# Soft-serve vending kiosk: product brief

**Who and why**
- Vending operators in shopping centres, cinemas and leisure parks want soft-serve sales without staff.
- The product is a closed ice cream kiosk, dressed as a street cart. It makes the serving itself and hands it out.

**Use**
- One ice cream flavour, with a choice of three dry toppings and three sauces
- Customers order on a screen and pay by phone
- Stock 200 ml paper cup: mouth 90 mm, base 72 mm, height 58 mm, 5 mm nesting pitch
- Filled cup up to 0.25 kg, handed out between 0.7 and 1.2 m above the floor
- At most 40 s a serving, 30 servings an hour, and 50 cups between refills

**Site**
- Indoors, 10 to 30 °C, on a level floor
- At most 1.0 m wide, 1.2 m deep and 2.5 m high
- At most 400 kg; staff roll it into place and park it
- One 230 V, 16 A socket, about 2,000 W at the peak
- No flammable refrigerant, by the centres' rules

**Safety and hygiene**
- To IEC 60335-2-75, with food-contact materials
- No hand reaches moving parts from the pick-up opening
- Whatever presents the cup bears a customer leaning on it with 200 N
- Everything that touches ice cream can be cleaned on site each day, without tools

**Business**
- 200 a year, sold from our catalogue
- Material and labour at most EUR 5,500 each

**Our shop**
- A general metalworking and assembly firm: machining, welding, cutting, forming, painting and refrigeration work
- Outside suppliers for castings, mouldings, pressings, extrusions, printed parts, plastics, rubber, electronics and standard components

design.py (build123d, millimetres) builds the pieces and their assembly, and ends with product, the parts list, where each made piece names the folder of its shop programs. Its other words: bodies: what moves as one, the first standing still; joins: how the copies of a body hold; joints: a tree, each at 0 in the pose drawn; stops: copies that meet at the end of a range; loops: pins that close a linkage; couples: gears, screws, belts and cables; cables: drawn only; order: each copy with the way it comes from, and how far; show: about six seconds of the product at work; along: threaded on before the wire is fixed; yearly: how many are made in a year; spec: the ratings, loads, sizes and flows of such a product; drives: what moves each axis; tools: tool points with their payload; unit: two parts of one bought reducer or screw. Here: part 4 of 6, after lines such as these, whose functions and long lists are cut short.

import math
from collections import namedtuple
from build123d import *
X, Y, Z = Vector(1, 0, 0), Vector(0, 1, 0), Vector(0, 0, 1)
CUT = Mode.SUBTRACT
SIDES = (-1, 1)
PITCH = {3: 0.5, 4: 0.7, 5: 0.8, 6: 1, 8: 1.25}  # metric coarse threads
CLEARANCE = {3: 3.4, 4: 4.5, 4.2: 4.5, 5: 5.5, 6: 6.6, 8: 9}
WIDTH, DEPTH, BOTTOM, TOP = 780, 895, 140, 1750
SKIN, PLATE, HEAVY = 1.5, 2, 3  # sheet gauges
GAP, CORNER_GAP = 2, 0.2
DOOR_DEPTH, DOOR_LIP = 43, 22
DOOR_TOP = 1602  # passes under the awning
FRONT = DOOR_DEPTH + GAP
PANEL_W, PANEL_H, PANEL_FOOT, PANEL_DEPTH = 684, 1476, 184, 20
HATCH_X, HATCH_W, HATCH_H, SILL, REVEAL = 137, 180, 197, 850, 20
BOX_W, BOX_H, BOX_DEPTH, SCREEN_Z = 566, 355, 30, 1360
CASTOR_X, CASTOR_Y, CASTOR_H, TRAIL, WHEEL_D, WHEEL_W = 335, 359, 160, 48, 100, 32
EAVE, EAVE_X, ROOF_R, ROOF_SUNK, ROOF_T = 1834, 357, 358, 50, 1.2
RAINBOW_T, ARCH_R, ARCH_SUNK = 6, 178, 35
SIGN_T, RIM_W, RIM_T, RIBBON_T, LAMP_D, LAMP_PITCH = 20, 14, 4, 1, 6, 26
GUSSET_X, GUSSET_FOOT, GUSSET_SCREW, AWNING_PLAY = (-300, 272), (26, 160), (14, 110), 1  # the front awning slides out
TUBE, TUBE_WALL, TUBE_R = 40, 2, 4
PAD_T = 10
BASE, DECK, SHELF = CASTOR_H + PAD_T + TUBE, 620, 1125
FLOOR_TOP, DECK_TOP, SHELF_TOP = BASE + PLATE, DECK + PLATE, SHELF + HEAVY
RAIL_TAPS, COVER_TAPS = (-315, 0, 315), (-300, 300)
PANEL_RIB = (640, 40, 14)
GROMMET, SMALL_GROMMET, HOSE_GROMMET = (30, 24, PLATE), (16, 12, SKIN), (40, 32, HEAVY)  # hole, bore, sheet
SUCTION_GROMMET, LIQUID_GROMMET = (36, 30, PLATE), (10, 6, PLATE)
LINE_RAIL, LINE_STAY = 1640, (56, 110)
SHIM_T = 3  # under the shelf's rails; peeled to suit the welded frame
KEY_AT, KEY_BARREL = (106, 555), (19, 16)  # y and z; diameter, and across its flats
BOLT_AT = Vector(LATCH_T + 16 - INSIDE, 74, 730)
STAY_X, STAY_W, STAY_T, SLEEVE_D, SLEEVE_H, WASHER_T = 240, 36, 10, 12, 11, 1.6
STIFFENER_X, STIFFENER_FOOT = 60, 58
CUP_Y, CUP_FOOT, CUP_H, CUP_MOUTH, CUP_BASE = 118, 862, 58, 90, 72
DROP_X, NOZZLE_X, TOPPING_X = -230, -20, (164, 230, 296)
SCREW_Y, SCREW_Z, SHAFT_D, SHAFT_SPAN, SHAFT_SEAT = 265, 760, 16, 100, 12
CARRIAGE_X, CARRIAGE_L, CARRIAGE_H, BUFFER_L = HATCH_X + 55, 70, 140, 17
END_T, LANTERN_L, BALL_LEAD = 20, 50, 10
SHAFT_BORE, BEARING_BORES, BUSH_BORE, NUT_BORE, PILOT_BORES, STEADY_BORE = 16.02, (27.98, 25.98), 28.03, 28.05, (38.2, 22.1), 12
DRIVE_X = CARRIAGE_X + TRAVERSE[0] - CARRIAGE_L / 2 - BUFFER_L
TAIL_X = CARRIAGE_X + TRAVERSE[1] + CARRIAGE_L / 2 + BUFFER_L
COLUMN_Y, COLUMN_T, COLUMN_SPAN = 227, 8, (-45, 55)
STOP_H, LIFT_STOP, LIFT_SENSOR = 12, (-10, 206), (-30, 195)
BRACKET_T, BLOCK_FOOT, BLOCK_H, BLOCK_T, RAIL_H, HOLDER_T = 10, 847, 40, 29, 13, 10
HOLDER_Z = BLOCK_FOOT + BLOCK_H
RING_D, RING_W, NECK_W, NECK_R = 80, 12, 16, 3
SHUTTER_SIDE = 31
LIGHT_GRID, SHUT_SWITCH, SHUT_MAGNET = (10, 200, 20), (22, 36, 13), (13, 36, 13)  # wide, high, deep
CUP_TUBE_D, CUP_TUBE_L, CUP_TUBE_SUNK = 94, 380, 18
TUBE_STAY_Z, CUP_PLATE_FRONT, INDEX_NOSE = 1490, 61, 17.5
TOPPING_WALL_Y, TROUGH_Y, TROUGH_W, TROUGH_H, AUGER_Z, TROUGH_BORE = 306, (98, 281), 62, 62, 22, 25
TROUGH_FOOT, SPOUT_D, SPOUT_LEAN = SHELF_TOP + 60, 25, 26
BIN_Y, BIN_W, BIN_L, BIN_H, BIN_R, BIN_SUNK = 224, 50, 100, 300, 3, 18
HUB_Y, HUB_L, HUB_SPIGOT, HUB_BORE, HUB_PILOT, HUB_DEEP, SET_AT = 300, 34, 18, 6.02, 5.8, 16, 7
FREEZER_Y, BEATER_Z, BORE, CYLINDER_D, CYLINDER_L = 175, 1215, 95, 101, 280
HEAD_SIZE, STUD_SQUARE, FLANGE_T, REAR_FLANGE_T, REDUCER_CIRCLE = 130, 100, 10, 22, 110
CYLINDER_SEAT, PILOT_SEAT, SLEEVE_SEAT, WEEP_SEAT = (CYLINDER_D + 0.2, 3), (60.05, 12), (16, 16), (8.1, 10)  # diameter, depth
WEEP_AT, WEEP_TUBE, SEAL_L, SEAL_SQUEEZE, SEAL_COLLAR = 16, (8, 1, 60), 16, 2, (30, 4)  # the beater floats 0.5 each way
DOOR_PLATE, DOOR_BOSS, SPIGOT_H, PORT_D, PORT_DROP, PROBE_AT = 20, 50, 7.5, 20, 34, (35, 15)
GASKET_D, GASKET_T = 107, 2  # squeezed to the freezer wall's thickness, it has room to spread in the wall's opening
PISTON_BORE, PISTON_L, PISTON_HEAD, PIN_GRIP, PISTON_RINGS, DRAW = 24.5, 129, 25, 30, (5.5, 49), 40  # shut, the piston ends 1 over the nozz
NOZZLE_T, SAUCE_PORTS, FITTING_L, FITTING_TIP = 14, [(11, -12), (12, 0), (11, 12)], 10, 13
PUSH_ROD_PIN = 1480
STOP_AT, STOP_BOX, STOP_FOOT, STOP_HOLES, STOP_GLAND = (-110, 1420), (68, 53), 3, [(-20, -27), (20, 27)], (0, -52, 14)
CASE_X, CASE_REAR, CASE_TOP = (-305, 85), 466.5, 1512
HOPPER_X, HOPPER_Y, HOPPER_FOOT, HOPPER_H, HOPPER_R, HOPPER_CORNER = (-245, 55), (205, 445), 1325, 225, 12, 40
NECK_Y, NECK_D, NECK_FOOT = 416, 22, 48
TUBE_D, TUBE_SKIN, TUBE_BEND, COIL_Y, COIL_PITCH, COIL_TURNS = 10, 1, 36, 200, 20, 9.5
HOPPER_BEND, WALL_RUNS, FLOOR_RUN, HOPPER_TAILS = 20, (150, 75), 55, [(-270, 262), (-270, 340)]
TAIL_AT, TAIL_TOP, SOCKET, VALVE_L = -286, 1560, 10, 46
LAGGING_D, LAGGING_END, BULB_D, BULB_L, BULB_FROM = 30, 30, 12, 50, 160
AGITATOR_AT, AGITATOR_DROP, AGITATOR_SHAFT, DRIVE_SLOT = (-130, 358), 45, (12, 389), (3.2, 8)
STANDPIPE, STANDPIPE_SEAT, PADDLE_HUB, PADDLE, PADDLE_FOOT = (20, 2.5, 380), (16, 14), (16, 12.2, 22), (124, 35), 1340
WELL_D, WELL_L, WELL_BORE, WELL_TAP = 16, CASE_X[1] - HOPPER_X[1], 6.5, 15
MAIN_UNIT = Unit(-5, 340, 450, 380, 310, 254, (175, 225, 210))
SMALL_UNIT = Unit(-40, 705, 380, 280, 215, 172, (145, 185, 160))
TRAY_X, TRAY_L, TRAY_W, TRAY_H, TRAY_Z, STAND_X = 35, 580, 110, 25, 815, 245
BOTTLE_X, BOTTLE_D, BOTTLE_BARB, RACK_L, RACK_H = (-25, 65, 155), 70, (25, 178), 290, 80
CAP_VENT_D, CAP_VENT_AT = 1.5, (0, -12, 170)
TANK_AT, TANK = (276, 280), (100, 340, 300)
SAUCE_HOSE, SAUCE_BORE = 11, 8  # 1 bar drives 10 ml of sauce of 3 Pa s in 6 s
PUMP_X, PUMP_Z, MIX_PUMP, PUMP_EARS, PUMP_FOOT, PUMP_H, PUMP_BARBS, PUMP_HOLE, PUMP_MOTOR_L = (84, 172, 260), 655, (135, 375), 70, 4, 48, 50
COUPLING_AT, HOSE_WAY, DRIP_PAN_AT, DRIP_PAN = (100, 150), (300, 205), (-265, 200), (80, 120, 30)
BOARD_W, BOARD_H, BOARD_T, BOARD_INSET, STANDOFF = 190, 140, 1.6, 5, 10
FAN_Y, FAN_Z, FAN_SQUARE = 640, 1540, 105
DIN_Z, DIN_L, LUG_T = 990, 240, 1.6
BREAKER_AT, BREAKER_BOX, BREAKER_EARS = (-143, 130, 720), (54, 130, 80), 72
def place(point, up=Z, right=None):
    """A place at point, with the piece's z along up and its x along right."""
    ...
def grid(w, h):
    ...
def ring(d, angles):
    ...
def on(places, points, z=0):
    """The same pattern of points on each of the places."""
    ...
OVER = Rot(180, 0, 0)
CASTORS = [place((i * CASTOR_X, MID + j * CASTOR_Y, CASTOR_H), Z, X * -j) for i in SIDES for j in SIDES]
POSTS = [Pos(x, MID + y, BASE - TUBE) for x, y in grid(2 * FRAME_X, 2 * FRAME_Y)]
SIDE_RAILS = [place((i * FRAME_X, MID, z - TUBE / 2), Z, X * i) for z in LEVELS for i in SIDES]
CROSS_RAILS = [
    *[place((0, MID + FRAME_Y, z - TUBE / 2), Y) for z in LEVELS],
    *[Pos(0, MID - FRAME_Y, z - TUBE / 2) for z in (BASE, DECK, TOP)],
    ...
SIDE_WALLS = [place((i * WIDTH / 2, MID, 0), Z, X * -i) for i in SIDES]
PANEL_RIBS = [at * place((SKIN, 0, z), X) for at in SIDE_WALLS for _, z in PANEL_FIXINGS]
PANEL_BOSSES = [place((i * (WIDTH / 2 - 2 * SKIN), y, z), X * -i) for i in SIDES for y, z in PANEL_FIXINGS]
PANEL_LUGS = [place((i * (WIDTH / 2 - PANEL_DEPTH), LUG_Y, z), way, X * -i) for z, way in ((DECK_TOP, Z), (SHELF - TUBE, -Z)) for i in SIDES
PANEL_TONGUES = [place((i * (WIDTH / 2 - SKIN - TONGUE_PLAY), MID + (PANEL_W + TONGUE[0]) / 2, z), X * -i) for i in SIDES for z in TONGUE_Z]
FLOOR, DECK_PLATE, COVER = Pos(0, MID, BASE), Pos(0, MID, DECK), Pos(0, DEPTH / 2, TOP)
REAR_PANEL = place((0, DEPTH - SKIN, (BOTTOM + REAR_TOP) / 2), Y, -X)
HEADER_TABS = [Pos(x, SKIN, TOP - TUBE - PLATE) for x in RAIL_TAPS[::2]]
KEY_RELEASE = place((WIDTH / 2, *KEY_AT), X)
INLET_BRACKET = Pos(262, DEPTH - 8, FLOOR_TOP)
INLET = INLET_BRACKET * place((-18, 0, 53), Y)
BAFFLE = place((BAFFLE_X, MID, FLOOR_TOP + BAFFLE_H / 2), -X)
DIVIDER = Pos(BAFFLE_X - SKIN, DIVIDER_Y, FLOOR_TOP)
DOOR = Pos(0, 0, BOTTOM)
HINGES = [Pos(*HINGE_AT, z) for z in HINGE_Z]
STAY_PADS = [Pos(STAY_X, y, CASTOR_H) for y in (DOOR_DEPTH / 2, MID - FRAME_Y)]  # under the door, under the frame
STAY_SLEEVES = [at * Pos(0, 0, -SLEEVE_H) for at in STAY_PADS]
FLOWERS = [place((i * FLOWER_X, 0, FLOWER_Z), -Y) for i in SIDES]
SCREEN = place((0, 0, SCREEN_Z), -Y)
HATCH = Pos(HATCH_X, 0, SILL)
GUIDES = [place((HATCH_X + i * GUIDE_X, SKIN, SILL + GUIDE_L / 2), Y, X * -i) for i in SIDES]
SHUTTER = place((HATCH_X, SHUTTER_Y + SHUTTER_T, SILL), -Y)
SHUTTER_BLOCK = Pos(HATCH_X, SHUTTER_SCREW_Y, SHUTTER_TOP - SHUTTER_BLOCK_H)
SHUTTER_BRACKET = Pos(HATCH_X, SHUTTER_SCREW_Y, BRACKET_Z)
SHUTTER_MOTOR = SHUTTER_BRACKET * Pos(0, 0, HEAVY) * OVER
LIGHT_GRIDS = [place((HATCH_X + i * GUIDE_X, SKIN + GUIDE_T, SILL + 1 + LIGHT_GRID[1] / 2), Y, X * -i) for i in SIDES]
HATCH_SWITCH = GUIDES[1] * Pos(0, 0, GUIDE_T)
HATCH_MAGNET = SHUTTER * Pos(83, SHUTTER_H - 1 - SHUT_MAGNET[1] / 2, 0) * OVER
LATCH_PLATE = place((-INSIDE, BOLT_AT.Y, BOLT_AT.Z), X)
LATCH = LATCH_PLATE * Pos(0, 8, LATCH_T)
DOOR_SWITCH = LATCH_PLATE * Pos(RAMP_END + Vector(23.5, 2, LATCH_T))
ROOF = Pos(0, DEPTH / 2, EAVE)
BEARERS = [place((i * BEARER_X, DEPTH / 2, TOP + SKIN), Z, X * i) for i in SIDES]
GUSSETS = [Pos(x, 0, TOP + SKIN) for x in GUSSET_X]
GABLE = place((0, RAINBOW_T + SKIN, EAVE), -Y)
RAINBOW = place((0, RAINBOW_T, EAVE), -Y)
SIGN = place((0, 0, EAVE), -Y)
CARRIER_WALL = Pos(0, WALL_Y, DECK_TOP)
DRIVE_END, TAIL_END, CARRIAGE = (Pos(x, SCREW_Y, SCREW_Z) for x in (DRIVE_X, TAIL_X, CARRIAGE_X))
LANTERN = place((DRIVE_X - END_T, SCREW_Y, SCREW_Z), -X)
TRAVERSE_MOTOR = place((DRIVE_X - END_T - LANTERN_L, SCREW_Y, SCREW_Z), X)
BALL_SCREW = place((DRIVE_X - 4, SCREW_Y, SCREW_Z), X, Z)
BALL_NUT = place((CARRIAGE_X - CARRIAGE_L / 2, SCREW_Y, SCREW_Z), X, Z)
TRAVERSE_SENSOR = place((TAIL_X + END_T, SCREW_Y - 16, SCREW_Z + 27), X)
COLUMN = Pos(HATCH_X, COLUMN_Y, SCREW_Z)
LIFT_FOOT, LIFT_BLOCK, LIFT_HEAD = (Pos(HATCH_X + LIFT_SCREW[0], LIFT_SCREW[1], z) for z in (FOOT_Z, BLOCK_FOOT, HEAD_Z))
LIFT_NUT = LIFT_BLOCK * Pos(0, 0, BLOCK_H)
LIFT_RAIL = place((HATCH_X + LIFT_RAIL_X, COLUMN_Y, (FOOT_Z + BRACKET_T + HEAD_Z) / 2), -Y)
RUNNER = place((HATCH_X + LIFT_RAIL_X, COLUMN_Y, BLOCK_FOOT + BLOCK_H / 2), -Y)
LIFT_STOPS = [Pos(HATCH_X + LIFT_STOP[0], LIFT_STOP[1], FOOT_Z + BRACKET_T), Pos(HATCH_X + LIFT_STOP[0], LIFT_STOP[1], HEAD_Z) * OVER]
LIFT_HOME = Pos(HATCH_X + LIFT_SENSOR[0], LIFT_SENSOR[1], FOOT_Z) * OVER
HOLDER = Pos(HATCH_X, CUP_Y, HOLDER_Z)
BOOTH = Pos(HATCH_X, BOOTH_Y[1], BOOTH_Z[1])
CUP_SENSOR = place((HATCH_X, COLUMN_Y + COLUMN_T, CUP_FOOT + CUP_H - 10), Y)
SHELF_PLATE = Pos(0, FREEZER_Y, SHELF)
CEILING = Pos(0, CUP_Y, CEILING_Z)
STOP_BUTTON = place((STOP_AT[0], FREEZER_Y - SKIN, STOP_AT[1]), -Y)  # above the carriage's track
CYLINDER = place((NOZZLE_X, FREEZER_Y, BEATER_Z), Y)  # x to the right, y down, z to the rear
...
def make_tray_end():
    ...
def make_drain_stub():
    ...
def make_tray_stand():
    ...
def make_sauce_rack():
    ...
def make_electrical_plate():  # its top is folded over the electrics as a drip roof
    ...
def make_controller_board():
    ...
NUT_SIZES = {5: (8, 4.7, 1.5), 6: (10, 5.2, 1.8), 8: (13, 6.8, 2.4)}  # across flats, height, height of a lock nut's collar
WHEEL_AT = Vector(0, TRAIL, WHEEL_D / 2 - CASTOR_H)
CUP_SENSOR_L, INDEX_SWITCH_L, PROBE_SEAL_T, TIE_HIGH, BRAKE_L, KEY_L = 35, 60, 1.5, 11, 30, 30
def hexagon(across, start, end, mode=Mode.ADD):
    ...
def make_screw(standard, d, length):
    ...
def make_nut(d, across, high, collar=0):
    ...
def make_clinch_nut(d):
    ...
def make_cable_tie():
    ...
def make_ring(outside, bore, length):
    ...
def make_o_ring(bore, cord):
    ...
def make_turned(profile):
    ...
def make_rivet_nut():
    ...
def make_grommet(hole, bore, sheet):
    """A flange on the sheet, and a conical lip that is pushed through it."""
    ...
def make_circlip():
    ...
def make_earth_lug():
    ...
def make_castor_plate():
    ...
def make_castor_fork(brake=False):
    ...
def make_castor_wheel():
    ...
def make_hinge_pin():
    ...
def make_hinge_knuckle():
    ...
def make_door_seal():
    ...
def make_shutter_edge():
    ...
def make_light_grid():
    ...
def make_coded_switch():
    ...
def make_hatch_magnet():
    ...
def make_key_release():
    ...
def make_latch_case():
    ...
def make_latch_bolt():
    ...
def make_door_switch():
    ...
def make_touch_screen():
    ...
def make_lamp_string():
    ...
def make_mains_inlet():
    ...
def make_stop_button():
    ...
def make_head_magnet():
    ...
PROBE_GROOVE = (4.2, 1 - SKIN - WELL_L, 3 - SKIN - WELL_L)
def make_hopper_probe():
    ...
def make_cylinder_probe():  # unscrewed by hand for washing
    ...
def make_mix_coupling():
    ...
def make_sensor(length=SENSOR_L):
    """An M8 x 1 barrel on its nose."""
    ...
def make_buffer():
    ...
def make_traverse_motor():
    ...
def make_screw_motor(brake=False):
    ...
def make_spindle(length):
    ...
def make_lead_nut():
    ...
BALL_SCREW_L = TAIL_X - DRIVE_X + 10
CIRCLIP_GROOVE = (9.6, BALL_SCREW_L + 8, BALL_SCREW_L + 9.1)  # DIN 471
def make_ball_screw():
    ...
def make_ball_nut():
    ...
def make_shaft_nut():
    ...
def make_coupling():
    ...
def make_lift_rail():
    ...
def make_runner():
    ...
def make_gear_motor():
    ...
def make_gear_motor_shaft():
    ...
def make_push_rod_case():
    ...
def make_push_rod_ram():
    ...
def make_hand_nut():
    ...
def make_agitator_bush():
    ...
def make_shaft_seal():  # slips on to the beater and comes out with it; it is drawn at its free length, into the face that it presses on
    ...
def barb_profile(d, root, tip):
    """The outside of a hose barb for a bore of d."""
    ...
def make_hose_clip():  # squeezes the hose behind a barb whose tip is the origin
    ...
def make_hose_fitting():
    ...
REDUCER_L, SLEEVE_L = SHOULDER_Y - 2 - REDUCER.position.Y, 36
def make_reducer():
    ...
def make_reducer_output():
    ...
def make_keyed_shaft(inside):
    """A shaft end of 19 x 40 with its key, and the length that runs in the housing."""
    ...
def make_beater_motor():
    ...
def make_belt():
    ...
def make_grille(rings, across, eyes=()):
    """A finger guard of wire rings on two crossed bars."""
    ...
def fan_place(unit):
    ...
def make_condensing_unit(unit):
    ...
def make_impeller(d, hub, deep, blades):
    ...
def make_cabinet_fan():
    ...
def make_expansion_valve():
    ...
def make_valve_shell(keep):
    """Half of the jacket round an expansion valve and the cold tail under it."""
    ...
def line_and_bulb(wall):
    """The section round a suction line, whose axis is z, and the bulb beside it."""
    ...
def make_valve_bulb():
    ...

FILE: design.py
def make_bulb_strap():
    with BuildPart() as strap:
        along_z(line_and_bulb(0.5), BULB_L / 2 - 5, BULB_L / 2 + 5)
        along_z(line_and_bulb(0), 0, BULB_L, CUT)
    return strap.part


def make_lagging(name):
    """From the collar to the condensing unit, with a sleeve over the bulb."""
    _, *corners, (x, y, z) = line_points(name)
    bore = LINES[name][-2] + 0.2
    with BuildPart() as sleeve:
        along_z(line_and_bulb(10), -20, BULB_L + 10)
        boss(LAGGING_D - 2, -20, BULB_L + 10, mode=CUT)
    with BuildPart() as pocket:
        along_z(line_and_bulb(1), -1, BULB_L + 1)
        box((-LAGGING_D, 0), (-2, 2), (-10, 0))  # the capillary's way out
    at = within(TAIL_ENDS[LINES[name][0]], [BULBS[name]])[0]
    with BuildPart() as lagging:
        add(make_bent_tube(run([(0, 0, CASE_TOP + SKIN - TAIL_TOP), *corners, (x, y, z + LAGGING_END)]), LAGGING_D, (LAGGING_D - bore) / 2))
        add(at * sleeve.part)
        add(at * pocket.part, mode=CUT)
    return lagging.part

def make_foam():
    """What is left between the case and the cold parts."""
    with BuildPart() as foam:
        middle = (sum(CASE_X) / 2, (FREEZER_Y + CASE_REAR - SKIN) / 2)
        along_z(rounded(CASE_X[1] - CASE_X[0] - 2 * SKIN, CASE_REAR - FREEZER_Y - SKIN, SKIN, middle), SHELF_TOP, CASE_TOP)
        with Locations(CYLINDER):
            add(make_turned([(0, 0), (124, 0), (124, CYLINDER_L - 3), (HEAD_SIZE, CYLINDER_L - 3), (HEAD_SIZE, CYLINDER_L + 20), (0, CYLINDER_L + 20)]), mode=CUT)
            Box(HEAD_SIZE, HEAD_SIZE, 2 * FLANGE_T, mode=CUT)
            for tail in coil_tails():
                add(make_bent_tube(run(tail), TUBE_D + 1), mode=CUT)
        add(HOPPER * hopper_form(), mode=CUT)
        boss(STANDPIPE[0], SHELF, HOPPER_FOOT, [AGITATOR_AT], CUT)
        openings(Pos(), WELLS, WELL_D, WELL_L + SKIN)
        add(HOPPER * make_bent_tube(run(hopper_coil_points(), HOPPER_BEND), TUBE_D + 1), mode=CUT)
        boss(NECK_D, BEATER_Z, HOPPER_FOOT, [(NOZZLE_X, NECK_Y)], CUT)
        for name in ("Agitator bracket screw", "Head switch screw", "Stop button screw"):  # their nuts are capped while it is poured
            openings(Pos(), SCREWS[name].places, 10, SCREWS[name].length + 2)
    return foam.part


PUMP_ENDS = ring(PUMP_BARBS, (225, 315))


def make_pump(hose_bore):
    with BuildPart() as pump:
        with BuildSketch():
            SlotOverall(PUMP_EARS + 13, 13)
        extrude(amount=PUMP_FOOT)
        boss(60, 0, 32)
        boss(42, -PUMP_MOTOR_L, 0)
        boss(42, 8, 32, mode=CUT)
        boss(5.1, -8, 8, mode=CUT)
        with Locations(*PUMP_ENDS):
            add(make_turned([(0, 32), *barb_profile(hose_bore, 32, PUMP_H), (0, PUMP_H)]))
        boss(CLEARANCE[4], 0, PUMP_FOOT, ring(PUMP_EARS, (0, 180)), CUT)
    return pump.part


def make_pump_rotor():
    with BuildPart() as rotor:
        boss(5, -8, 9)
        boss(34, 9, 12)
        boss(13, 12, 29, ring(24, (90, 210, 330)))
    return rotor.part


def make_bottle():
    reach, high = BOTTLE_BARB
    with BuildPart() as bottle:
        turned([(0, 0), (BOTTLE_D, 0), (BOTTLE_D, 135), (38, 152), (38, 170), (14, 170), (14, high + 7), (0, high + 7), (0, high + 5),
                (8, high + 5), (8, 5), (10, 5), (10, 168), (35, 168), (35, 151), (BOTTLE_D - 2, 134), (BOTTLE_D - 2, 1), (0, 1)])
        holes([CAP_VENT_AT], -Z, CAP_VENT_D, 3)  # lets air in as the pump draws
        with Locations(place((0, reach, high), Y)):
            add(make_turned([(0, 5 - reach), *barb_profile(SAUCE_BORE, 5 - reach, 0), (0, 0)]))
            Cylinder(3, 2 * reach, mode=CUT)
    return bottle.part


def make_drip_pan():
    long, wide, high = DRIP_PAN
    with BuildPart() as tub:
        along_z(rounded(long, wide, 10), 0, high)
        along_z(rounded(long - 2 * SKIN, wide - 2 * SKIN, 10 - SKIN), SKIN, high, CUT)
    return tub.part


def make_lid_pad():
    with BuildPart() as pad:
        along_z(rounded(LID_L - 4 * SKIN, LID_W - 4 * SKIN, 4), SKIN, SKIN + LID_PAD)
        openings(LID, [Pos(*LID_WAY, LID.position.Z)], SMALL_GROMMET[0] + 3, LID_H)
    return pad.part


def make_shim():
    with BuildPart() as shim:
        along_z(rounded(22, 22, 2), 0, SHIM_T)
        boss(CLEARANCE[5], 0, SHIM_T, mode=CUT)
    return shim.part


TANK_MOUTH = (19, -140)


def make_waste_tank():
    with BuildPart() as tank:
        along_z(rounded(*TANK[:2], 12), 0, TANK[2])
        boss(44, TANK[2], TANK[2] + 20, [TANK_MOUTH])
        along_z(rounded(TANK[0] - 3, TANK[1] - 3, 10.5), 1.5, TANK[2] - 1.5, CUT)
        boss(40, TANK[2] - 2, TANK[2] + 20, [TANK_MOUTH], CUT)
    return tank.part


def make_cup():
    top = CUP_BASE + (RING_D - CUP_BASE) * CUP_H / (HOLDER_Z + HOLDER_T - CUP_FOOT)
    return make_turned([(0, 0), (CUP_BASE, 0), (top - 0.6, CUP_H - 2.5), (CUP_MOUTH, CUP_H - 2.5), (CUP_MOUTH, CUP_H), (top - 1.2, CUP_H), (CUP_BASE - 1, 0.6), (0, 0.6)])


def make_power_supply():
    with BuildPart() as supply:
        box((-107.5, 107.5), (-57.5, 57.5), (0, 30))
        box((92, 107.5), (-45, 45), (16, 30), CUT)  # terminals
        boss(4, 0, 4.5, grid(150, 50), CUT)
    return supply.part


def make_drive_box(w, h, deep, ears):
    """An inverter, a stepper driver or a boxed breaker, on a base with two holes."""
    with BuildPart() as case:
        box((-w / 2, w / 2), (-ears - 6, ears + 6), (0, 4))
        box((-w / 2, w / 2), (-h / 2, h / 2), (4, deep))
        boss(4.5, 0, 4, [(0, -ears), (0, ears)], CUT)
    return case.part


def make_din_rail():
    with BuildPart() as rail:  # TH 35 x 7.5 of IEC 60715
        side = [(13.5, 0), (13.5, 6.5), (17.5, 6.5), (17.5, 7.5), (12.5, 7.5), (12.5, 1)]
        along_x(outline([*side, *[(-y, z) for y, z in side[::-1]]]), -DIN_L / 2, DIN_L / 2)
        clear(DIN_RAIL, "DIN rail screw")
    return rail.part


def make_din_device(w, h, deep):
    side = [(17.5, 7.5), (17.5, 6.5), (16.8, 6.5), (16.8, 5.5), (17.8, 3), (h / 2, 3), (h / 2, 0.7 * deep), (22.5, 0.7 * deep), (22.5, deep)]
    with BuildPart() as device:
        along_x(outline([*side, *[(-y, z) for y, z in side[::-1]]]), -w / 2, w / 2)
    return device.part


def make_standoff():
    with BuildPart() as standoff:
        hexagon(5.5, -STANDOFF, 0)
        boss(3, -STANDOFF - 6, -STANDOFF)
        boss(3, -6.5, 0, mode=CUT)
    return standoff.part


# Assembly

RIB_Z = (STIFFENER_FOOT + PANEL_RIB[0] + GAP, DOOR_TOP - SKIN)
STIFFENERS = [place((i * STIFFENER_X, SKIN, STIFFENER_FOOT + PANEL_RIB[0] / 2), Y, Z) for i in SIDES]
AWNINGS = [*[place((i * EAVE_X, DEPTH / 2, EAVE), Z, Y * -i) for i in SIDES], place((0, 0, EAVE - AWNING_PLAY), Z, -X), Pos(0, DEPTH, EAVE)]
GUIDE_SHAFTS = [place((DRIVE_X - SHAFT_SEAT + 0.2, SCREW_Y, SCREW_Z + z), X) for _, _, z in SHAFTS]
DRIVE_BEARINGS = [BALL_SCREW * Pos(0, 0, z) for z in (-8, -16)]
TAIL_BEARING = BALL_SCREW * Pos(0, 0, BALL_SCREW_L)
LIFT_MOTOR = LIFT_FOOT * Rot(0, 0, 90)
SHUTTER_HOME = SHUTTER_BRACKET * Pos(-SHUTTER_SIDE, 0, HEAVY)
SENSORS = [(TRAVERSE_SENSOR, END_T + BUFFER_L - 3), (LIFT_HOME, BRACKET_T + STOP_H - 2), (SHUTTER_HOME, HEAVY + STOP_H - 2)]  # place of the lock nut, nose
CYLINDER_PROBE = DISPENSER * place((PROBE_AT[0], -DOOR_PLATE, PROBE_AT[1]), -Y)
SENSOR_NUTS = [*[at for at, _ in SENSORS], CUP_SENSOR, *[nut for at in INDEX_SWITCHES for nut in (at, at * Pos(0, 0, -PLATE) * OVER)]]
GEAR_MOTORS = [*CUP_MOTORS, *AUGER_MOTORS, AGITATOR_MOTOR]
GEAR_SHAFTS = [*[at * Pos(0, 0, -7) for at in CUP_SCREWS], *[at * Pos(0, 0, HUB_Y - TOPPING_WALL_Y - PLATE) for at in AUGERS], AGITATOR * Pos(0, 0, -8)]
REDUCER_INPUT = BIG_PULLEY * Pos(0, 0, -4)
FITTINGS = [NOZZLE * place((DOOR_BOSS / 2, y, NOZZLE_T / 2), X) for _, y in SAUCE_PORTS]
SAUCE_BARBS = [  # the tips for each sauce: bottle, pump in, pump out, nozzle
    [place((x, CUP_Y + BOTTLE_BARB[0], DECK_TOP + BOTTLE_BARB[1]), Y, -X), *on([pump], PUMP_ENDS, PUMP_H), fitting * Pos(0, 0, FITTING_TIP)]
    for x, pump, fitting in zip(BOTTLE_X, PUMPS, FITTINGS)
]
HOSE_CLIPS = [at for barbs in SAUCE_BARBS for at in barbs]
UNIT_FANS = [at * fan_place(unit) for at, unit in zip(UNITS, (MAIN_UNIT, SMALL_UNIT))]
CONTACTORS, RELAYS, TERMINALS = [DIN_RAIL * Pos(x, 0) for x in (-27, -75)], [DIN_RAIL * Pos(x, 0) for x in (8, 27)], DIN_RAIL * Pos(64, 0)
STANDOFFS = on([BOARD], BOARD_HOLES)
GROMMETS = [*[Pos(x, y, DECK_TOP) for x, y in DECK_WAYS], *WALL_WAYS]
LINE_SHEETS = [  # what steadies the refrigerant lines: the unit, the sheet's top, the sheet
    (0, DECK_TOP, "Deck-1"), (0, SHELF - TUBE, "Line stay-1"), (0, CASE_TOP + SKIN, "Collar-1"),
    (1, DECK_TOP, "Deck-1"), (1, SHELF - TUBE, "Line stay-2"), (1, LINE_RAIL - TUBE, "Line stay-3"),
]
SHIMS = on(SCREWS["Wall head screw"].places + SCREWS["Plate head screw"].places, [(0, 0)], -PLATE - SHIM_T)
RIVETED = {  # screws in thin steel: what they clamp, and the copies that take their rivet nuts in turn
    "Wall foot screw": (PLATE, ["Deck-1"] * 3),
    "Stand screw": (PLATE, ["Deck-1"] * 4),
    "Rack screw": (SKIN, ["Deck-1"] * 4),
    "Plate screw": (PLATE, ["Deck-1"] * 3),
    "Baffle screw": (SKIN, ["Floor-1"] * 2),
    "Trough screw": (TROUGH_H, ["Topping stand-1"] * 3),
    "Header screw": (PLATE, ["Cross rail-7"] * 2),
    "Wall head screw": (PLATE + SHIM_T, ["Cross rail-9"] * 2),
    "Plate head screw": (PLATE + SHIM_T, ["Cross rail-10"]),
    "Shelf screw": (HEAVY, ["Cross rail-9", "Cross rail-10"] * 2),
    "Rear screw": (SKIN, [f"Cross rail-{k}" for k in (1, 2, 3) for _ in RAIL_TAPS] + ["Post-2", "Post-4"]),
    "Cover screw": (SKIN, [f"Side rail-{k}" for k in (7, 8) for _ in COVER_TAPS]),
    "Roof screw": (SKIN, [f"Roof bearer-{k}" for k in (1, 1, 2, 2)]),
    "Awning screw": (SKIN, ["Awning gusset-1", "Awning gusset-2"]),
}
RIVET_NUTS = [(at * Pos(0, 0, -grip), host) for name, (grip, hosts) in RIVETED.items() for at, host in zip(SCREWS[name].places, hosts)]
CLINCH_NUTS = {  # behind thin sheet: the places, each with the copy that it is pressed into
    "Small clinch nut": [
        *[(at, "Inlet bracket-1") for at in nuts_on("Inlet screw", 3 + PLATE)],
        *[(at, "Electrical plate-1") for at in nuts_on("Board screw", BOARD_T + STANDOFF + PLATE)],
    ],
    "Clinch nut": [
        *[(at, "Electrical plate-1") for name, foot in (("Inverter screw", 4), ("Driver screw", 4), ("DIN rail screw", 1)) for at in nuts_on(name, foot + PLATE)],
        *[(at, "Fan plate-1") for at in nuts_on("Fan screw", 27 + PLATE)],
        *[(at, "Carrier wall-1") for at in nuts_on("Sauce pump screw", PUMP_FOOT + PLATE)],
        *[(at, "Breaker bracket-1") for at in nuts_on("Breaker screw", 4 + HEAVY)],
        *[(at, "Collar-1") for at in nuts_on("Mix pump screw", PUMP_FOOT + SKIN)],
        *[(at, "Freezer wall-1") for name, foot in (("Head switch screw", SHUT_SWITCH[2]), ("Stop button screw", STOP_FOOT)) for at in nuts_on(name, foot + SKIN)],
        *[(at, "Shelf-1") for at in nuts_on("Agitator bracket screw", PLATE + HEAVY)],
        *[(at, "Air baffle-1") for at in nuts_on("Divider screw", 2 * SKIN)],
        *[(at * Pos(0, 0, -t) * OVER, host)
          for at, t, host in zip(EARTH_LUGS, (PLATE, HEAVY, PLATE, HEAVY), ("Electrical plate-1", "Shutter bracket-1", "Inlet bracket-1", "Shelf-1"))],
    ],
}
CLINCHED = [(f"{name}-{k}", at, host) for name, rows in CLINCH_NUTS.items() for k, (at, host) in enumerate(rows, 1)]


def screws(name):
    screw = make_screw(*SCREWS[name][:3])
    return [at * screw for at in SCREWS[name].places]


def nuts(name):
    standard, d, places = NUTS[name]
    nut = make_nut(d, *NUT_SIZES[d][: 3 if standard == LOCKING else 2])
    return [at * nut for at in places]


def each(places, piece):
    return [at * piece for at in places]


if __name__ == "__main__":
    assembly = Compound(children=[
        *each(CASTORS, make_castor_pad()),  # Castor pad
        *each(POSTS, make_post()),  # Post
        *each(SIDE_RAILS, make_side_rail()),  # Side rail
        *each(CROSS_RAILS, make_cross_rail()),  # Cross rail
        *each(LINE_STAYS, make_line_stay()),  # Line stay
        FLOOR * make_floor(),  # Floor-1
        Pos(*TANK_AT, FLOOR_TOP) * make_tank_fence(),  # Tank fence-1
        DECK_PLATE * make_deck(),  # Deck-1
        SIDE_WALLS[0] * make_side_wall(),  # Side wall-1
        SIDE_WALLS[1] * make_right_side_wall(),  # Right side wall-1
        Pos(0, 0, DOOR_TOP + GAP) * make_header(),  # Header-1
        *each(HEADER_TABS, make_header_tab()),  # Header tab
        BREAKER_BRACKET * make_breaker_bracket(),  # Breaker bracket-1
        LATCH_PLATE * make_latch_plate(),  # Latch plate-1
        FAN_PLATE * make_fan_plate(),  # Fan plate-1
        *each(HINGES, make_hinge_pin()),  # Hinge pin
        *each([Pos(i * (WIDTH / 2 - 12), FRONT, BOTTOM + 5) for i in SIDES], make_door_seal()),  # Door seal
        *each(CASTORS[:2], make_castor_plate()),  # Castor plate
        *each(CASTORS[:2], make_castor_fork()),  # Castor fork
        *each([at * place(WHEEL_AT, X) for at in CASTORS[:2]], make_castor_wheel()),  # Castor wheel
        *each(CASTORS[2:], make_castor_plate()),  # Braked castor plate
        *each(CASTORS[2:], make_castor_fork(brake=True)),  # Braked castor fork
        *each([at * place(WHEEL_AT, X) for at in CASTORS[2:]], make_castor_wheel()),  # Braked castor wheel
        BAFFLE * make_air_baffle(),  # Air baffle-1
        DIVIDER * make_air_divider(),  # Air divider-1
        INLET_BRACKET * make_inlet_bracket(),  # Inlet bracket-1
        *each([at * place((0, 0, PANEL_FOOT + PANEL_H / 2), X) for at in SIDE_WALLS], make_side_panel()),  # Side panel
        *each(PANEL_RIBS, make_panel_rib()),  # Panel rib
        *each(PANEL_BOSSES, make_panel_boss()),  # Panel boss
        *each(PANEL_TONGUES, make_panel_tongue()),  # Panel tongue
        *each(PANEL_LUGS, make_panel_lug()),  # Panel lug
        REAR_PANEL * make_rear_panel(),  # Rear panel-1
        INLET * make_mains_inlet(),  # Mains inlet-1
        COVER * make_top_cover(),  # Top cover-1
        *each([at for at, _ in RIVET_NUTS], make_rivet_nut()),  # Rivet nut
        *each([at for at, _ in CLINCH_NUTS["Small clinch nut"]], make_clinch_nut(3)),  # Small clinch nut
        *each([at for at, _ in CLINCH_NUTS["Clinch nut"]], make_clinch_nut(4)),  # Clinch nut
        *each(TIES, make_cable_tie()),  # Cable tie
        *each(GROMMETS, make_grommet(*GROMMET)),  # Grommet
        Pos(*ROOF_WAY, TOP + SKIN) * make_grommet(*SMALL_GROMMET),  # Roof grommet-1
        Pos(*HOSE_WAY, SHELF_TOP) * make_grommet(*HOSE_GROMMET),  # Hose grommet-1
        *each([drops(0, z)[unit] for unit, z, _ in LINE_SHEETS], make_grommet(*LIQUID_GROMMET)),  # Liquid line grommet
        *each([drops(1, z)[unit] for unit, z, _ in LINE_SHEETS], make_grommet(*SUCTION_GROMMET)),  # Suction line grommet
        *each(SHIMS, make_shim()),  # Shim

        DOOR * make_front_door(),  # Front door-1
        *each([Pos(0, DOOR_DEPTH / 2, z) for z in RIB_Z], make_door_rib()),  # Door rib
        Pos(0, DOOR_DEPTH / 2, CASTOR_H + PAD_T) * make_foot_rib(),  # Foot rib-1
        *each(STIFFENERS, make_panel_rib()),  # Apron stiffener
        *each(STAY_PADS, make_stay_pad()),  # Stay pad
        *each(STAY_SLEEVES, make_stay_sleeve()),  # Stay sleeve
        *each([at * OVER for at in STAY_SLEEVES], make_ring(16, 8.4, WASHER_T)),  # Stay washer
        STAY_SLEEVES[0] * make_door_stay(),  # Door stay-1
        HATCH * make_hatch_reveal(),  # Hatch reveal-1
        HATCH * make_hatch_sill(),  # Hatch sill-1
        Pos(BOLT_AT) * make_keeper(),  # Keeper-1
        *each(HINGES, make_hinge_knuckle()),  # Hinge knuckle
        *each(FLOWERS, make_flower()),  # Flower
        SCREEN * make_touch_screen(),  # Touch screen-1
        SCREEN * Pos(0, 0, BOX_DEPTH) * OVER * make_screen_box(),  # Screen box-1
        *each(GUIDES, make_shutter_guide()),  # Shutter guide
        SHUTTER * make_shutter(),  # Shutter-1
        SHUTTER * make_shutter_edge(),  # Shutter edge-1
        HATCH_MAGNET * make_hatch_magnet(),  # Hatch magnet-1
        HATCH_SWITCH * make_coded_switch(),  # Hatch switch-1
        *each(LIGHT_GRIDS, make_light_grid()),  # Light grid
        SHUTTER_BLOCK * make_shutter_block(),  # Shutter block-1
        SHUTTER_BRACKET * make_shutter_bracket(),  # Shutter bracket-1
        SHUTTER_MOTOR * make_screw_motor(brake=True),  # Shutter motor-1
        SHUTTER_MOTOR * make_spindle(262),  # Shutter spindle-1
        SHUTTER_BLOCK * OVER * make_lead_nut(),  # Shutter nut-1
        LATCH * make_latch_case(),  # Latch-1
        Pos(BOLT_AT) * make_latch_bolt(),  # Latch bolt-1
        DOOR_SWITCH * make_door_switch(),  # Door switch-1
        KEY_RELEASE * make_key_release(),  # Key release-1
        KEY_RELEASE * Pos(0, 0, -SKIN) * OVER * make_nut(KEY_BARREL[0], 22, 4),  # Key release nut-1

        *each(BEARERS, make_roof_bearer()),  # Roof bearer
        *each(AWNINGS[:2], make_side_awning()),  # Side awning
        *each(AWNINGS[2:], make_end_awning()),  # End awning
        *each(GUSSETS, make_awning_gusset()),  # Awning gusset
        ROOF * make_roof(),  # Roof-1
        GABLE * make_front_gable(),  # Front gable-1
        GABLE * Pos(0, 0, 2 * RAINBOW_T + SKIN - DEPTH) * make_rear_gable(),  # Rear gable-1
        RAINBOW * make_rainbow(),  # Rainbow-1
        SIGN * make_sign_board(),  # Sign board-1
        SIGN * Pos(0, 0, SIGN_T) * make_lamp_string(),  # Lamp string-1
        SIGN * Pos(0, 0, SIGN_T + RIBBON_T) * make_sign_rim(),  # Sign rim-1

        CARRIER_WALL * make_carrier_wall(),  # Carrier wall-1
        DRIVE_END * make_drive_end(),  # Drive end-1
        TAIL_END * make_tail_end(),  # Tail end-1
        *each(GUIDE_SHAFTS, make_guide_shaft()),  # Guide shaft
        *each([GUIDE_SHAFTS[1] * Pos(0, 0, SHAFT_SEAT - 0.2 + z) for z in (0, TAIL_X - DRIVE_X - BUFFER_L)], make_ring(26, SHAFT_D - 0.5, BUFFER_L)),  # Buffer ring
        *each(DRIVE_BEARINGS, make_ring(28, 17.2, 8)),  # Drive bearing outer
        *each(DRIVE_BEARINGS, make_ring(17.1, 12, 8)),  # Drive bearing inner
        TAIL_BEARING * make_ring(26, 15.2, 8),  # Tail bearing outer-1
        TAIL_BEARING * make_ring(15.1, 10, 8),  # Tail bearing inner-1
        BALL_SCREW * Pos(0, 0, CIRCLIP_GROOVE[1]) * make_circlip(),  # Circlip-1
        BALL_SCREW * make_ball_screw(),  # Ball screw-1
        BALL_NUT * make_ball_nut(),  # Ball nut-1
        BALL_SCREW * Pos(0, 0, -16) * OVER * make_shaft_nut(),  # Shaft nut-1
        BALL_SCREW * Pos(0, 0, -28) * OVER * make_coupling(),  # Coupling-1
        LANTERN * make_motor_lantern(),  # Motor lantern-1
        TRAVERSE_MOTOR * make_traverse_motor(),  # Traverse motor-1
        TRAVERSE_MOTOR * make_spindle(21),  # Traverse rotor-1
        CARRIAGE * make_carriage(),  # Carriage-1
        *each([BALL_NUT * Pos(z, 0, 0) for _, _, z in SHAFTS], make_ring(28, SHAFT_D + 0.04, CARRIAGE_L)),  # Ball bush
        COLUMN * make_lift_column(),  # Lift column-1
        LIFT_FOOT * make_lift_foot(),  # Lift foot-1

        LIFT_HEAD * make_lift_head(),  # Lift head-1
        LIFT_HEAD * make_ring(STEADY_BORE + 0.04, 8.05, BRACKET_T),  # Lift bush-1
        LIFT_RAIL * make_lift_rail(),  # Lift rail-1
        RUNNER * make_runner(),  # Runner-1
        LIFT_MOTOR * make_screw_motor(),  # Lift motor-1
        LIFT_MOTOR * make_spindle(272),  # Lift spindle-1
        LIFT_NUT * make_lead_nut(),  # Lift nut-1
        LIFT_BLOCK * make_lift_block(),  # Lift block-1
        HOLDER * make_cup_holder(),  # Cup holder-1
        BOOTH * make_booth(),  # Booth-1
        Pos(HATCH_X, CUP_Y, CUP_FOOT) * make_cup(),  # Cup-1
        *each([*LIFT_STOPS, SHUTTER_BRACKET * Pos(SHUTTER_SIDE, 0, 0) * OVER], make_buffer()),  # Buffer
        *each([at * Pos(0, 0, -nose) for at, nose in SENSORS], make_sensor()),  # Home switch
        CUP_SENSOR * Pos(0, 0, -COLUMN_T - 4) * make_sensor(length=CUP_SENSOR_L),  # Cup sensor-1
        CYLINDER_PROBE * Pos(0, 0, -DOOR_PLATE - SPIGOT_H) * make_cylinder_probe(),  # Cylinder probe-1
        CYLINDER_PROBE * make_ring(14, 8, PROBE_SEAL_T),  # Probe seal-1
        HOPPER_PROBES[0] * make_hopper_probe(),  # Hopper probe-1
        *each(HOPPER_PROBES[1:], make_hopper_probe()),  # Level probe
        *each(on(HOPPER_PROBES, [(0, 0)], sum(PROBE_GROOVE[1:]) / 2), make_o_ring(4, 1.5)),  # Probe ring
        *each([at * Pos(0, 0, INDEX_NOSE - CUP_PLATE_FRONT) for at in INDEX_SWITCHES], make_sensor(length=INDEX_SWITCH_L)),  # Index switch
        *each(SENSOR_NUTS, make_nut(8, 13, 4)),  # Sensor nut

        SHELF_PLATE * make_shelf(),  # Shelf-1
        SHELF_PLATE * make_kerb(),  # Kerb-1
        CEILING * make_booth_ceiling(),  # Booth ceiling-1
        PACK * make_freezer_wall(),  # Freezer wall-1
        STOP_BUTTON * make_stop_button(),  # Stop button-1
        HEAD_SWITCH * make_coded_switch(),  # Head switch-1
        PACK * make_foam_case(),  # Foam case-1
        Pos() * make_foam(),  # Foam-1
        CYLINDER * make_cylinder(),  # Cylinder-1
        CYLINDER * make_front_flange(),  # Front flange-1
        REAR_FLANGE * make_rear_flange(),  # Rear flange-1
        WEEP * make_weep_tube(),  # Weep tube-1
        Pos(*DRIP_PAN_AT, DECK_TOP) * make_drip_pan(),  # Drip pan-1
        CYLINDER * make_cylinder_coil(),  # Cylinder coil-1
        Pos(NOZZLE_X, NECK_Y, BEATER_Z + NECK_FOOT) * make_neck(),  # Neck-1
        HOPPER * make_hopper(),  # Hopper-1
        *each(WELLS, make_probe_well()),  # Probe well
        STANDPIPE_FOOT * make_standpipe(),  # Standpipe-1
        HOPPER * make_hopper_coil(),  # Hopper coil-1
        COLLAR * make_collar(),  # Collar-1
        LID * make_hopper_lid(),  # Hopper lid-1
        LID * make_lid_pad(),  # Lid pad-1
        Pos(*LID_WAY, LID.position.Z) * make_grommet(*SMALL_GROMMET),  # Lid grommet-1
        AGITATOR_MOTOR * make_agitator_bracket(),  # Agitator bracket-1
        AGITATOR * make_auger_hub(),  # Agitator hub-1
        AGITATOR_TOP * make_agitator_shaft(),  # Agitator shaft-1
        STANDPIPE_FOOT * Pos(0, 0, STANDPIPE[2]) * make_agitator_bush(),  # Agitator bush-1
        AGITATOR_TOP * Pos(0, 0, GAP) * OVER * make_paddle_hub(),  # Paddle hub-1
        AGITATOR_TOP * Rot(90, 0, 0) * make_paddle(),  # Paddle-1
        FEED_PLUG * make_feed_plug(),  # Feed plug-1
        FEED_PLUG * Pos(0, 0, FEED_PLUG_OUTSIDE[-1][1]) * make_feed_tube(),  # Feed tube-1
        FEED_PLUG * Pos(0, 0, sum(FEED_PLUG_GROOVE[1:]) / 2) * make_o_ring(15.5, 2),  # Feed plug ring-1
        UNITS[0] * make_condensing_unit(MAIN_UNIT),  # Cylinder condensing unit-1
        UNITS[1] * make_condensing_unit(SMALL_UNIT),  # Hopper condensing unit-1
        UNIT_FANS[0] * make_impeller(MAIN_UNIT.fan, 60, 45, 5),  # Cylinder condenser fan-1
        UNIT_FANS[1] * make_impeller(SMALL_UNIT.fan, 60, 40, 5),  # Hopper condenser fan-1
        *each(VALVES, make_expansion_valve()),  # Expansion valve
        TAIL_ENDS[0] * make_cylinder_liquid_line(),  # Cylinder liquid line-1
        TAIL_ENDS[1] * make_cylinder_suction_line(),  # Cylinder suction line-1
        TAIL_ENDS[2] * make_hopper_liquid_line(),  # Hopper liquid line-1
        TAIL_ENDS[3] * make_hopper_suction_line(),  # Hopper suction line-1
        *each(BULBS.values(), make_valve_bulb()),  # Valve bulb
        *each(BULBS.values(), make_bulb_strap()),  # Bulb strap
        *each(VALVES, make_valve_shell(Keep.TOP)),  # Front valve shell
        *each(VALVES, make_valve_shell(Keep.BOTTOM)),  # Rear valve shell
        TAIL_ENDS[1] * make_lagging("Cylinder suction line"),  # Cylinder lagging-1
        TAIL_ENDS[3] * make_lagging("Hopper suction line"),  # Hopper lagging-1

        REDUCER_BRACKET * make_reducer_bracket(),  # Reducer bracket-1
        REDUCER * make_reducer(),  # Reducer-1
        REDUCER * make_reducer_output(),  # Reducer output-1
        REDUCER_INPUT * make_keyed_shaft(REDUCER_L - SLEEVE_L + 8.9),  # Reducer input-1
        BIG_PULLEY * make_reducer_pulley(),  # Reducer pulley-1
        SMALL_PULLEY * make_motor_pulley(),  # Motor pulley-1
        BIG_PULLEY * make_belt(),  # Belt-1
        MOTOR_PLATE * make_motor_plate(),  # Motor plate-1
        MOTOR * make_beater_motor(),  # Beater motor-1
        MOTOR * make_keyed_shaft(30),  # Beater rotor-1
        CYLINDER * make_beater_shaft(),  # Beater shaft-1
        *each(SPIDERS, make_beater_spider()),  # Beater spider
        FLIGHT * make_beater_flight(),  # Beater flight-1
        *each([at * BLADE for at in SPIDERS], make_blade_pin()),  # Blade pin
        *each([at * BLADE for at in SPIDERS], make_scraper_blade()),  # Scraper blade
        REAR_FLANGE * Pos(0, 0, -SEAL_L - SEAL_COLLAR[1]) * make_seal_collar(),  # Seal collar-1
        REAR_FLANGE * make_shaft_seal(),  # Shaft seal-1
        CYLINDER * Pos(0, 0, -GASKET_T) * make_door_gasket(),  # Door gasket-1
        DISPENSER * make_dispensing_door(),  # Dispensing door-1
        HEAD_MAGNET * make_head_magnet(),  # Head magnet-1
        CYLINDER * Pos(0, 0, SPIGOT_H - SKIN - 14) * make_ring(SLEEVE_SEAT[0] + 0.06, 12.2, 14),  # Beater sleeve-1
        *each(on([CYLINDER * OVER], grid(STUD_SQUARE, STUD_SQUARE), SKIN + DOOR_PLATE), make_hand_nut()),  # Hand nut
        NOZZLE * make_star_nozzle(),  # Star nozzle-1
        *each(FITTINGS, make_hose_fitting()),  # Sauce fitting
        PISTON * make_piston(),  # Piston-1
        *each([PISTON * Pos(0, 0, z) for z in PISTON_RINGS], make_o_ring(20, 2.65)),  # Piston ring
        PUSH_ROD * make_push_rod_case(),  # Push rod-1
        PUSH_ROD * make_push_rod_ram(),  # Push rod ram-1
        *each([place((NOZZLE_X + x, CUP_Y, PUSH_ROD_PIN), X) for x in (-8 - HEAVY, 8)], make_push_rod_ear()),  # Push rod ear

        CUP_PLATE * make_cup_plate(),  # Cup plate-1
        CUP_PLATE * Pos(0, 0, -CUP_TUBE_SUNK) * make_cup_tube(),  # Cup tube-1
        TUBE_STAY * make_tube_stay(),  # Tube stay-1
        MIX_COUPLING * make_mix_coupling(),  # Mix coupling-1
        MIX_COUPLING * Pos(0, 0, SKIN) * make_nut(16, 20, 5),  # Mix coupling nut-1
        CUP_SCREWS[0] * make_left_cup_screw(),  # Left cup screw-1
        CUP_SCREWS[1] * make_right_cup_screw(),  # Right cup screw-1
        *each(CUP_INSERTS, make_insert()),  # Insert
        *each(GEAR_MOTORS, make_gear_motor()),  # Gear motor
        *each(GEAR_SHAFTS, make_gear_motor_shaft()),  # Gear motor shaft
        TOPPING_WALL * make_topping_wall(),  # Topping wall-1
        TROUGHS[1] * make_topping_stand(),  # Topping stand-1
        SPOUTS[1] * OVER * make_straight_spout(),  # Straight spout-1
        *each([at * Rot(0, 0, turn) * Rot(0, -SPOUT_LEAN, 0) for at, turn in zip(SPOUTS[::2], (0, 180))], make_slanted_spout()),  # Slanted spout
        *each(TROUGHS, make_trough()),  # Trough
        *each(AUGERS, make_auger_hub()),  # Auger hub
        *each([at * Pos(0, 0, HUB_L + 3) for at in AUGERS], make_auger()),  # Auger
        *each(BINS, make_bin()),  # Bin
        *each([at * Pos(0, 0, BIN_H) for at in BINS], make_bin_lid()),  # Bin lid
        *each(PUMPS[:3], make_pump(SAUCE_BORE)),  # Pump
        *each(PUMPS[:3], make_pump_rotor()),  # Pump rotor
        PUMPS[3] * make_pump(6.4),  # Mix pump-1
        PUMPS[3] * make_pump_rotor(),  # Mix pump rotor-1
        RACK * make_sauce_rack(),  # Sauce rack-1
        *each([Pos(x, CUP_Y, DECK_TOP) for x in BOTTLE_X], make_bottle()),  # Sauce bottle
        *each(HOSE_CLIPS, make_hose_clip()),  # Hose clip
        *each(STANDS, make_tray_stand()),  # Tray stand
        TRAY * make_drip_tray(),  # Drip tray-1
        *each([TRAY * place((i * TRAY_L / 2, 0, 0), X * i, Y * i) for i in SIDES], make_tray_end()),  # Tray end
        DRAIN * OVER * make_drain_stub(),  # Drain stub-1
        Pos(*TANK_AT, FLOOR_TOP) * make_waste_tank(),  # Waste tank-1

        ELECTRIC * make_electrical_plate(),  # Electrical plate-1
        SUPPLY * make_power_supply(),  # Power supply-1
        INVERTER * make_drive_box(68, 142, 95, 78),  # Inverter-1
        *each(DRIVERS, make_drive_box(34, 100, 76, 56)),  # Stepper driver
        DIN_RAIL * make_din_rail(),  # DIN rail-1
        BREAKER * make_drive_box(*BREAKER_BOX, BREAKER_EARS),  # Breaker-1
        *each(CONTACTORS, make_din_device(45, 77, 86)),  # Contactor
        *each(RELAYS, make_din_device(18, 84, 62)),  # Compressor relay
        TERMINALS * make_din_device(52, 56, 47),  # Terminal block-1
        *each(STANDOFFS, make_standoff()),  # Standoff
        BOARD * make_controller_board(),  # Controller board-1
        *each(EARTH_LUGS, make_earth_lug()),  # Earth lug
        FAN * make_cabinet_fan(),  # Cabinet fan-1
        FAN * Pos(0, 0, 11) * make_impeller(112, 42, 13, 7),  # Cabinet fan rotor-1
        FAN_GUARD * make_grille(range(22, 120, 18), math.hypot(FAN_SQUARE, FAN_SQUARE), grid(FAN_SQUARE, FAN_SQUARE)),  # Fan guard-1

        *screws("Stay bolt"),  # Stay bolt
        *screws("Baffle screw"),  # Baffle screw
        *screws("Divider screw"),  # Divider screw
        *screws("Castor bolt"),  # Castor bolt
        *screws("Unit bolt"),  # Unit bolt
        *screws("Wall foot screw"),  # Wall foot screw
        *screws("Wall head screw"),  # Wall head screw
        *screws("Traverse screw"),  # Traverse screw
        *screws("Traverse motor screw"),  # Traverse motor screw
        *screws("Ball nut screw"),  # Ball nut screw
        *screws("Column screw"),  # Column screw
        *screws("Lift foot screw"),  # Lift foot screw
        *screws("Lift head screw"),  # Lift head screw
        *screws("Rail screw"),  # Rail screw
        *screws("Lift motor screw"),  # Lift motor screw
        *screws("Runner screw"),  # Runner screw
        *screws("Lift nut screw"),  # Lift nut screw
        *screws("Holder screw"),  # Holder screw
        *screws("Booth screw"),  # Booth screw
        *screws("Shelf screw"),  # Shelf screw
        *screws("Bracket screw"),  # Bracket screw
        *screws("Reducer screw"),  # Reducer screw
        *screws("Motor bolt"),  # Motor bolt
        *screws("Jack screw"),  # Jack screw
        *screws("Pulley set screw"),  # Pulley set screw
        *screws("Door stud"),  # Door stud
        *screws("Nozzle screw"),  # Nozzle screw
        *screws("Piston pin"),  # Piston pin
        *screws("Push rod pin"),  # Push rod pin
        *screws("Cup motor screw"),  # Cup motor screw
        *screws("Cup set screw"),  # Cup set screw
        *screws("Auger motor screw"),  # Auger motor screw
        *screws("Auger set screw"),  # Auger set screw
        *screws("Agitator motor screw"),  # Agitator motor screw
        *screws("Agitator set screw"),  # Agitator set screw
        *screws("Agitator bracket screw"),  # Agitator bracket screw
        *screws("Head switch screw"),  # Head switch screw
        *screws("Stop button screw"),  # Stop button screw
        *screws("Awning screw"),  # Awning screw
        *screws("Header screw"),  # Header screw
        *screws("Trough screw"),  # Trough screw
        *screws("Sauce pump screw"),  # Sauce pump screw
        *screws("Mix pump screw"),  # Mix pump screw
        *screws("Stand screw"),  # Stand screw
        *screws("Rack screw"),  # Rack screw
        *screws("Plate screw"),  # Plate screw
        *screws("Plate head screw"),  # Plate head screw
        *screws("Supply screw"),  # Supply screw
        *screws("Inverter screw"),  # Inverter screw
        *screws("Driver screw"),  # Driver screw
        *screws("DIN rail screw"),  # DIN rail screw
        *screws("Breaker screw"),  # Breaker screw
        *screws("Board screw"),  # Board screw
        *screws("Earth screw"),  # Earth screw
        *screws("Fan screw"),  # Fan screw
        *screws("Latch screw"),  # Latch screw
        *screws("Switch screw"),  # Switch screw
        *screws("Flower screw"),  # Flower screw
        *screws("Screen screw"),  # Screen screw
        *screws("Box stud"),  # Box stud
        *screws("Guide stud"),  # Guide stud
        *screws("Panel screw"),  # Panel screw
        *screws("Shutter screw"),  # Shutter screw
        *screws("Shutter nut screw"),  # Shutter nut screw
        *screws("Shutter motor screw"),  # Shutter motor screw
        *screws("Light grid screw"),  # Light grid screw
        *screws("Hatch switch screw"),  # Hatch switch screw
        *screws("Magnet screw"),  # Magnet screw
        *screws("Inlet screw"),  # Inlet screw
        *screws("Rear screw"),  # Rear screw
        *screws("Cover screw"),  # Cover screw
        *screws("Roof screw"),  # Roof screw
        *screws("Sign screw"),  # Sign screw
        *nuts("Unit nut"),  # Unit nut
        *nuts("Motor nut"),  # Motor nut
        *nuts("Bracket nut"),  # Bracket nut
        *nuts("Jack foot nut"),  # Jack foot nut
        *nuts("Jack lower nut"),  # Jack lower nut
        *nuts("Jack upper nut"),  # Jack upper nut
        *nuts("Push rod nut"),  # Push rod nut
        *nuts("Box nut"),  # Box nut
        *nuts("Guide nut"),  # Guide nut
    ])


# Product

WHITE, PINK = "#e6e7e9 paint", "#ea8895 paint"
STEEL, TUBING, STAINLESS, ALUMINIUM, ACETAL = "steel DC01", "mild steel S235", "stainless steel 304", "aluminium 6061-T6", "acetal (POM)"
MADE = {
    (TUBING, WHITE): ["Post", "Side rail", "Cross rail", "Castor pad", "Stay pad", "Latch plate", "Foot rib"],
    (TUBING, PINK): ["Panel boss"],
    (STEEL, WHITE): ["Floor", "Deck", "Tank fence", "Side wall", "Right side wall", "Header", "Header tab", "Inlet bracket", "Breaker bracket", "Line stay",
                     "Fan plate", "Rear panel", "Top cover", "Front door", "Door rib", "Hatch reveal", "Hatch sill", "Keeper", "Shutter bracket", "Panel lug"],
    (STEEL, PINK): ["Side panel", "Panel rib", "Panel tongue", "Screen box"],
    (STEEL, "#f5929e paint"): ["Roof", "Front gable", "Rear gable", "Side awning", "End awning", "Roof bearer", "Awning gusset"],  # the stripes are film
    ("PVC", "#f88b8e plastic"): ["Flower", "Sign board"],
    ("acrylic", "#f06f86 plastic"): ["Sign rim"],
    ("acrylic", "#facd0e plastic"): ["Rainbow"],
    ("acrylic", "#4c242c plastic"): ["Shutter"],
    (TUBING, "zinc steel"): ["Reducer bracket", "Motor plate", "Door stay"],
    ("galvanised steel DX51D", "zinc steel"): ["Electrical plate", "Air baffle", "Air divider"],
    ("hardened shaft steel", "steel"): ["Guide shaft"],
    (ALUMINIUM, "aluminium"): ["Drive end", "Tail end", "Motor lantern", "Carriage", "Lift column", "Lift foot", "Lift head", "Lift block", "Shutter block",
                               "Motor pulley", "Reducer pulley"],
    (STAINLESS, "stainless steel"): ["Carrier wall", "Cup holder", "Shelf", "Freezer wall", "Foam case", "Topping wall", "Cylinder", "Front flange", "Rear flange",
                                     "Neck", "Hopper", "Probe well", "Collar", "Hopper lid", "Push rod ear", "Cup plate", "Cup tube", "Beater shaft",
                                     "Beater spider", "Beater flight", "Bin", "Auger hub", "Auger", "Drip tray", "Drain stub", "Tray stand", "Sauce rack",
                                     "Tray end", "Tube stay", "Feed plug", "Feed tube", "Stay sleeve", "Booth", "Kerb", "Weep tube", "Booth ceiling",
                                     "Standpipe", "Agitator bracket", "Agitator shaft", "Paddle hub", "Paddle",
                                     "Blade pin", "Seal collar", "Topping stand", "Straight spout", "Slanted spout"],
    ("copper", "copper"): ["Cylinder coil", "Hopper coil", *LINES],
    (ACETAL, "white plastic"): ["Shutter guide", "Scraper blade", "Dispensing door", "Star nozzle", "Piston", "Trough", "Bin lid"],
    ("PA12", "white plastic"): ["Left cup screw", "Right cup screw"],
    ("silicone", "white rubber"): ["Door gasket"],
    ("FR4", "green plastic"): ["Controller board"],
}


def thread(d, start, end, points=((0, 0),), male=False, pitch=None):
    return [{"male": male, "d": d, "pitch": pitch or PITCH[d], "from": [x, y, start], "to": [x, y, end]} for x, y in points]


def bought(name, material, finish, grams, threads=None, **more):
    return {"bought": name, "material": material, "finish": finish, "grams": grams, **({"threads": threads} if threads else {}), **more}


WASHED = ("Door stud", "Holder screw", "Booth screw")  # stainless, since food and wash water reach them


def fastener(standard, d, length, washed):
    if standard == "STUD":
        return bought(f"weld stud M{d} x {length}, ISO 13918 PT", TUBING, "zinc steel", round(0.13 * length, 1), thread(d, -2, -length, male=True))
    if standard == "THUMB":
        return bought(f"knurled thumb screw M{d} x {length}, head to DIN 464", STAINLESS, "stainless steel", round(d * d * (length + 60) / 160), thread(d, 0, -length, male=True))
    if standard == "DIN7984":
        return bought(f"low head socket cap screw M{d} x {length}, DIN 7984", "steel", "zinc steel", 4, thread(d, 0, -length, male=True))
    if standard == "DETENT":
        return bought(f"quick-release pin {d} x {PIN_GRIP} with spring ball and ring", STAINLESS, "stainless steel", 9)
    if washed:
        return {"bought": f"{standard} M{d}x{length} A2", "material": STAINLESS, "finish": "stainless steel"}
    return {"bought": f"{standard} {'' if standard == 'TAPPING' else 'M'}{d}x{length}"}


CASTOR = "swivel castor with long fork, 160 high, polyurethane wheel 100 x 32, 150 kg"
BRAKED_CASTOR = f"{CASTOR}, with total lock"
LOCK = "solenoid slam bolt lock 24 V 24 W, pulsed, spring locked, stroke 10, with cable release"
KEY_LOCK = "key release cylinder 19 with Bowden cable"
MIX_INLET = "bulkhead quick coupling M16 x 1, open bore, for 6.4 mm hose"  # with the bag off, the pump runs the hose dry
FILLING_PUMP = "peristaltic pump with gear motor 24 V 1 A, 300 rpm, 0.9 l/min, silicone tube 6.4 x 9.6"
CODED_SWITCH = "coded magnetic safety switch 24 V 0.5 A, makes within 12"
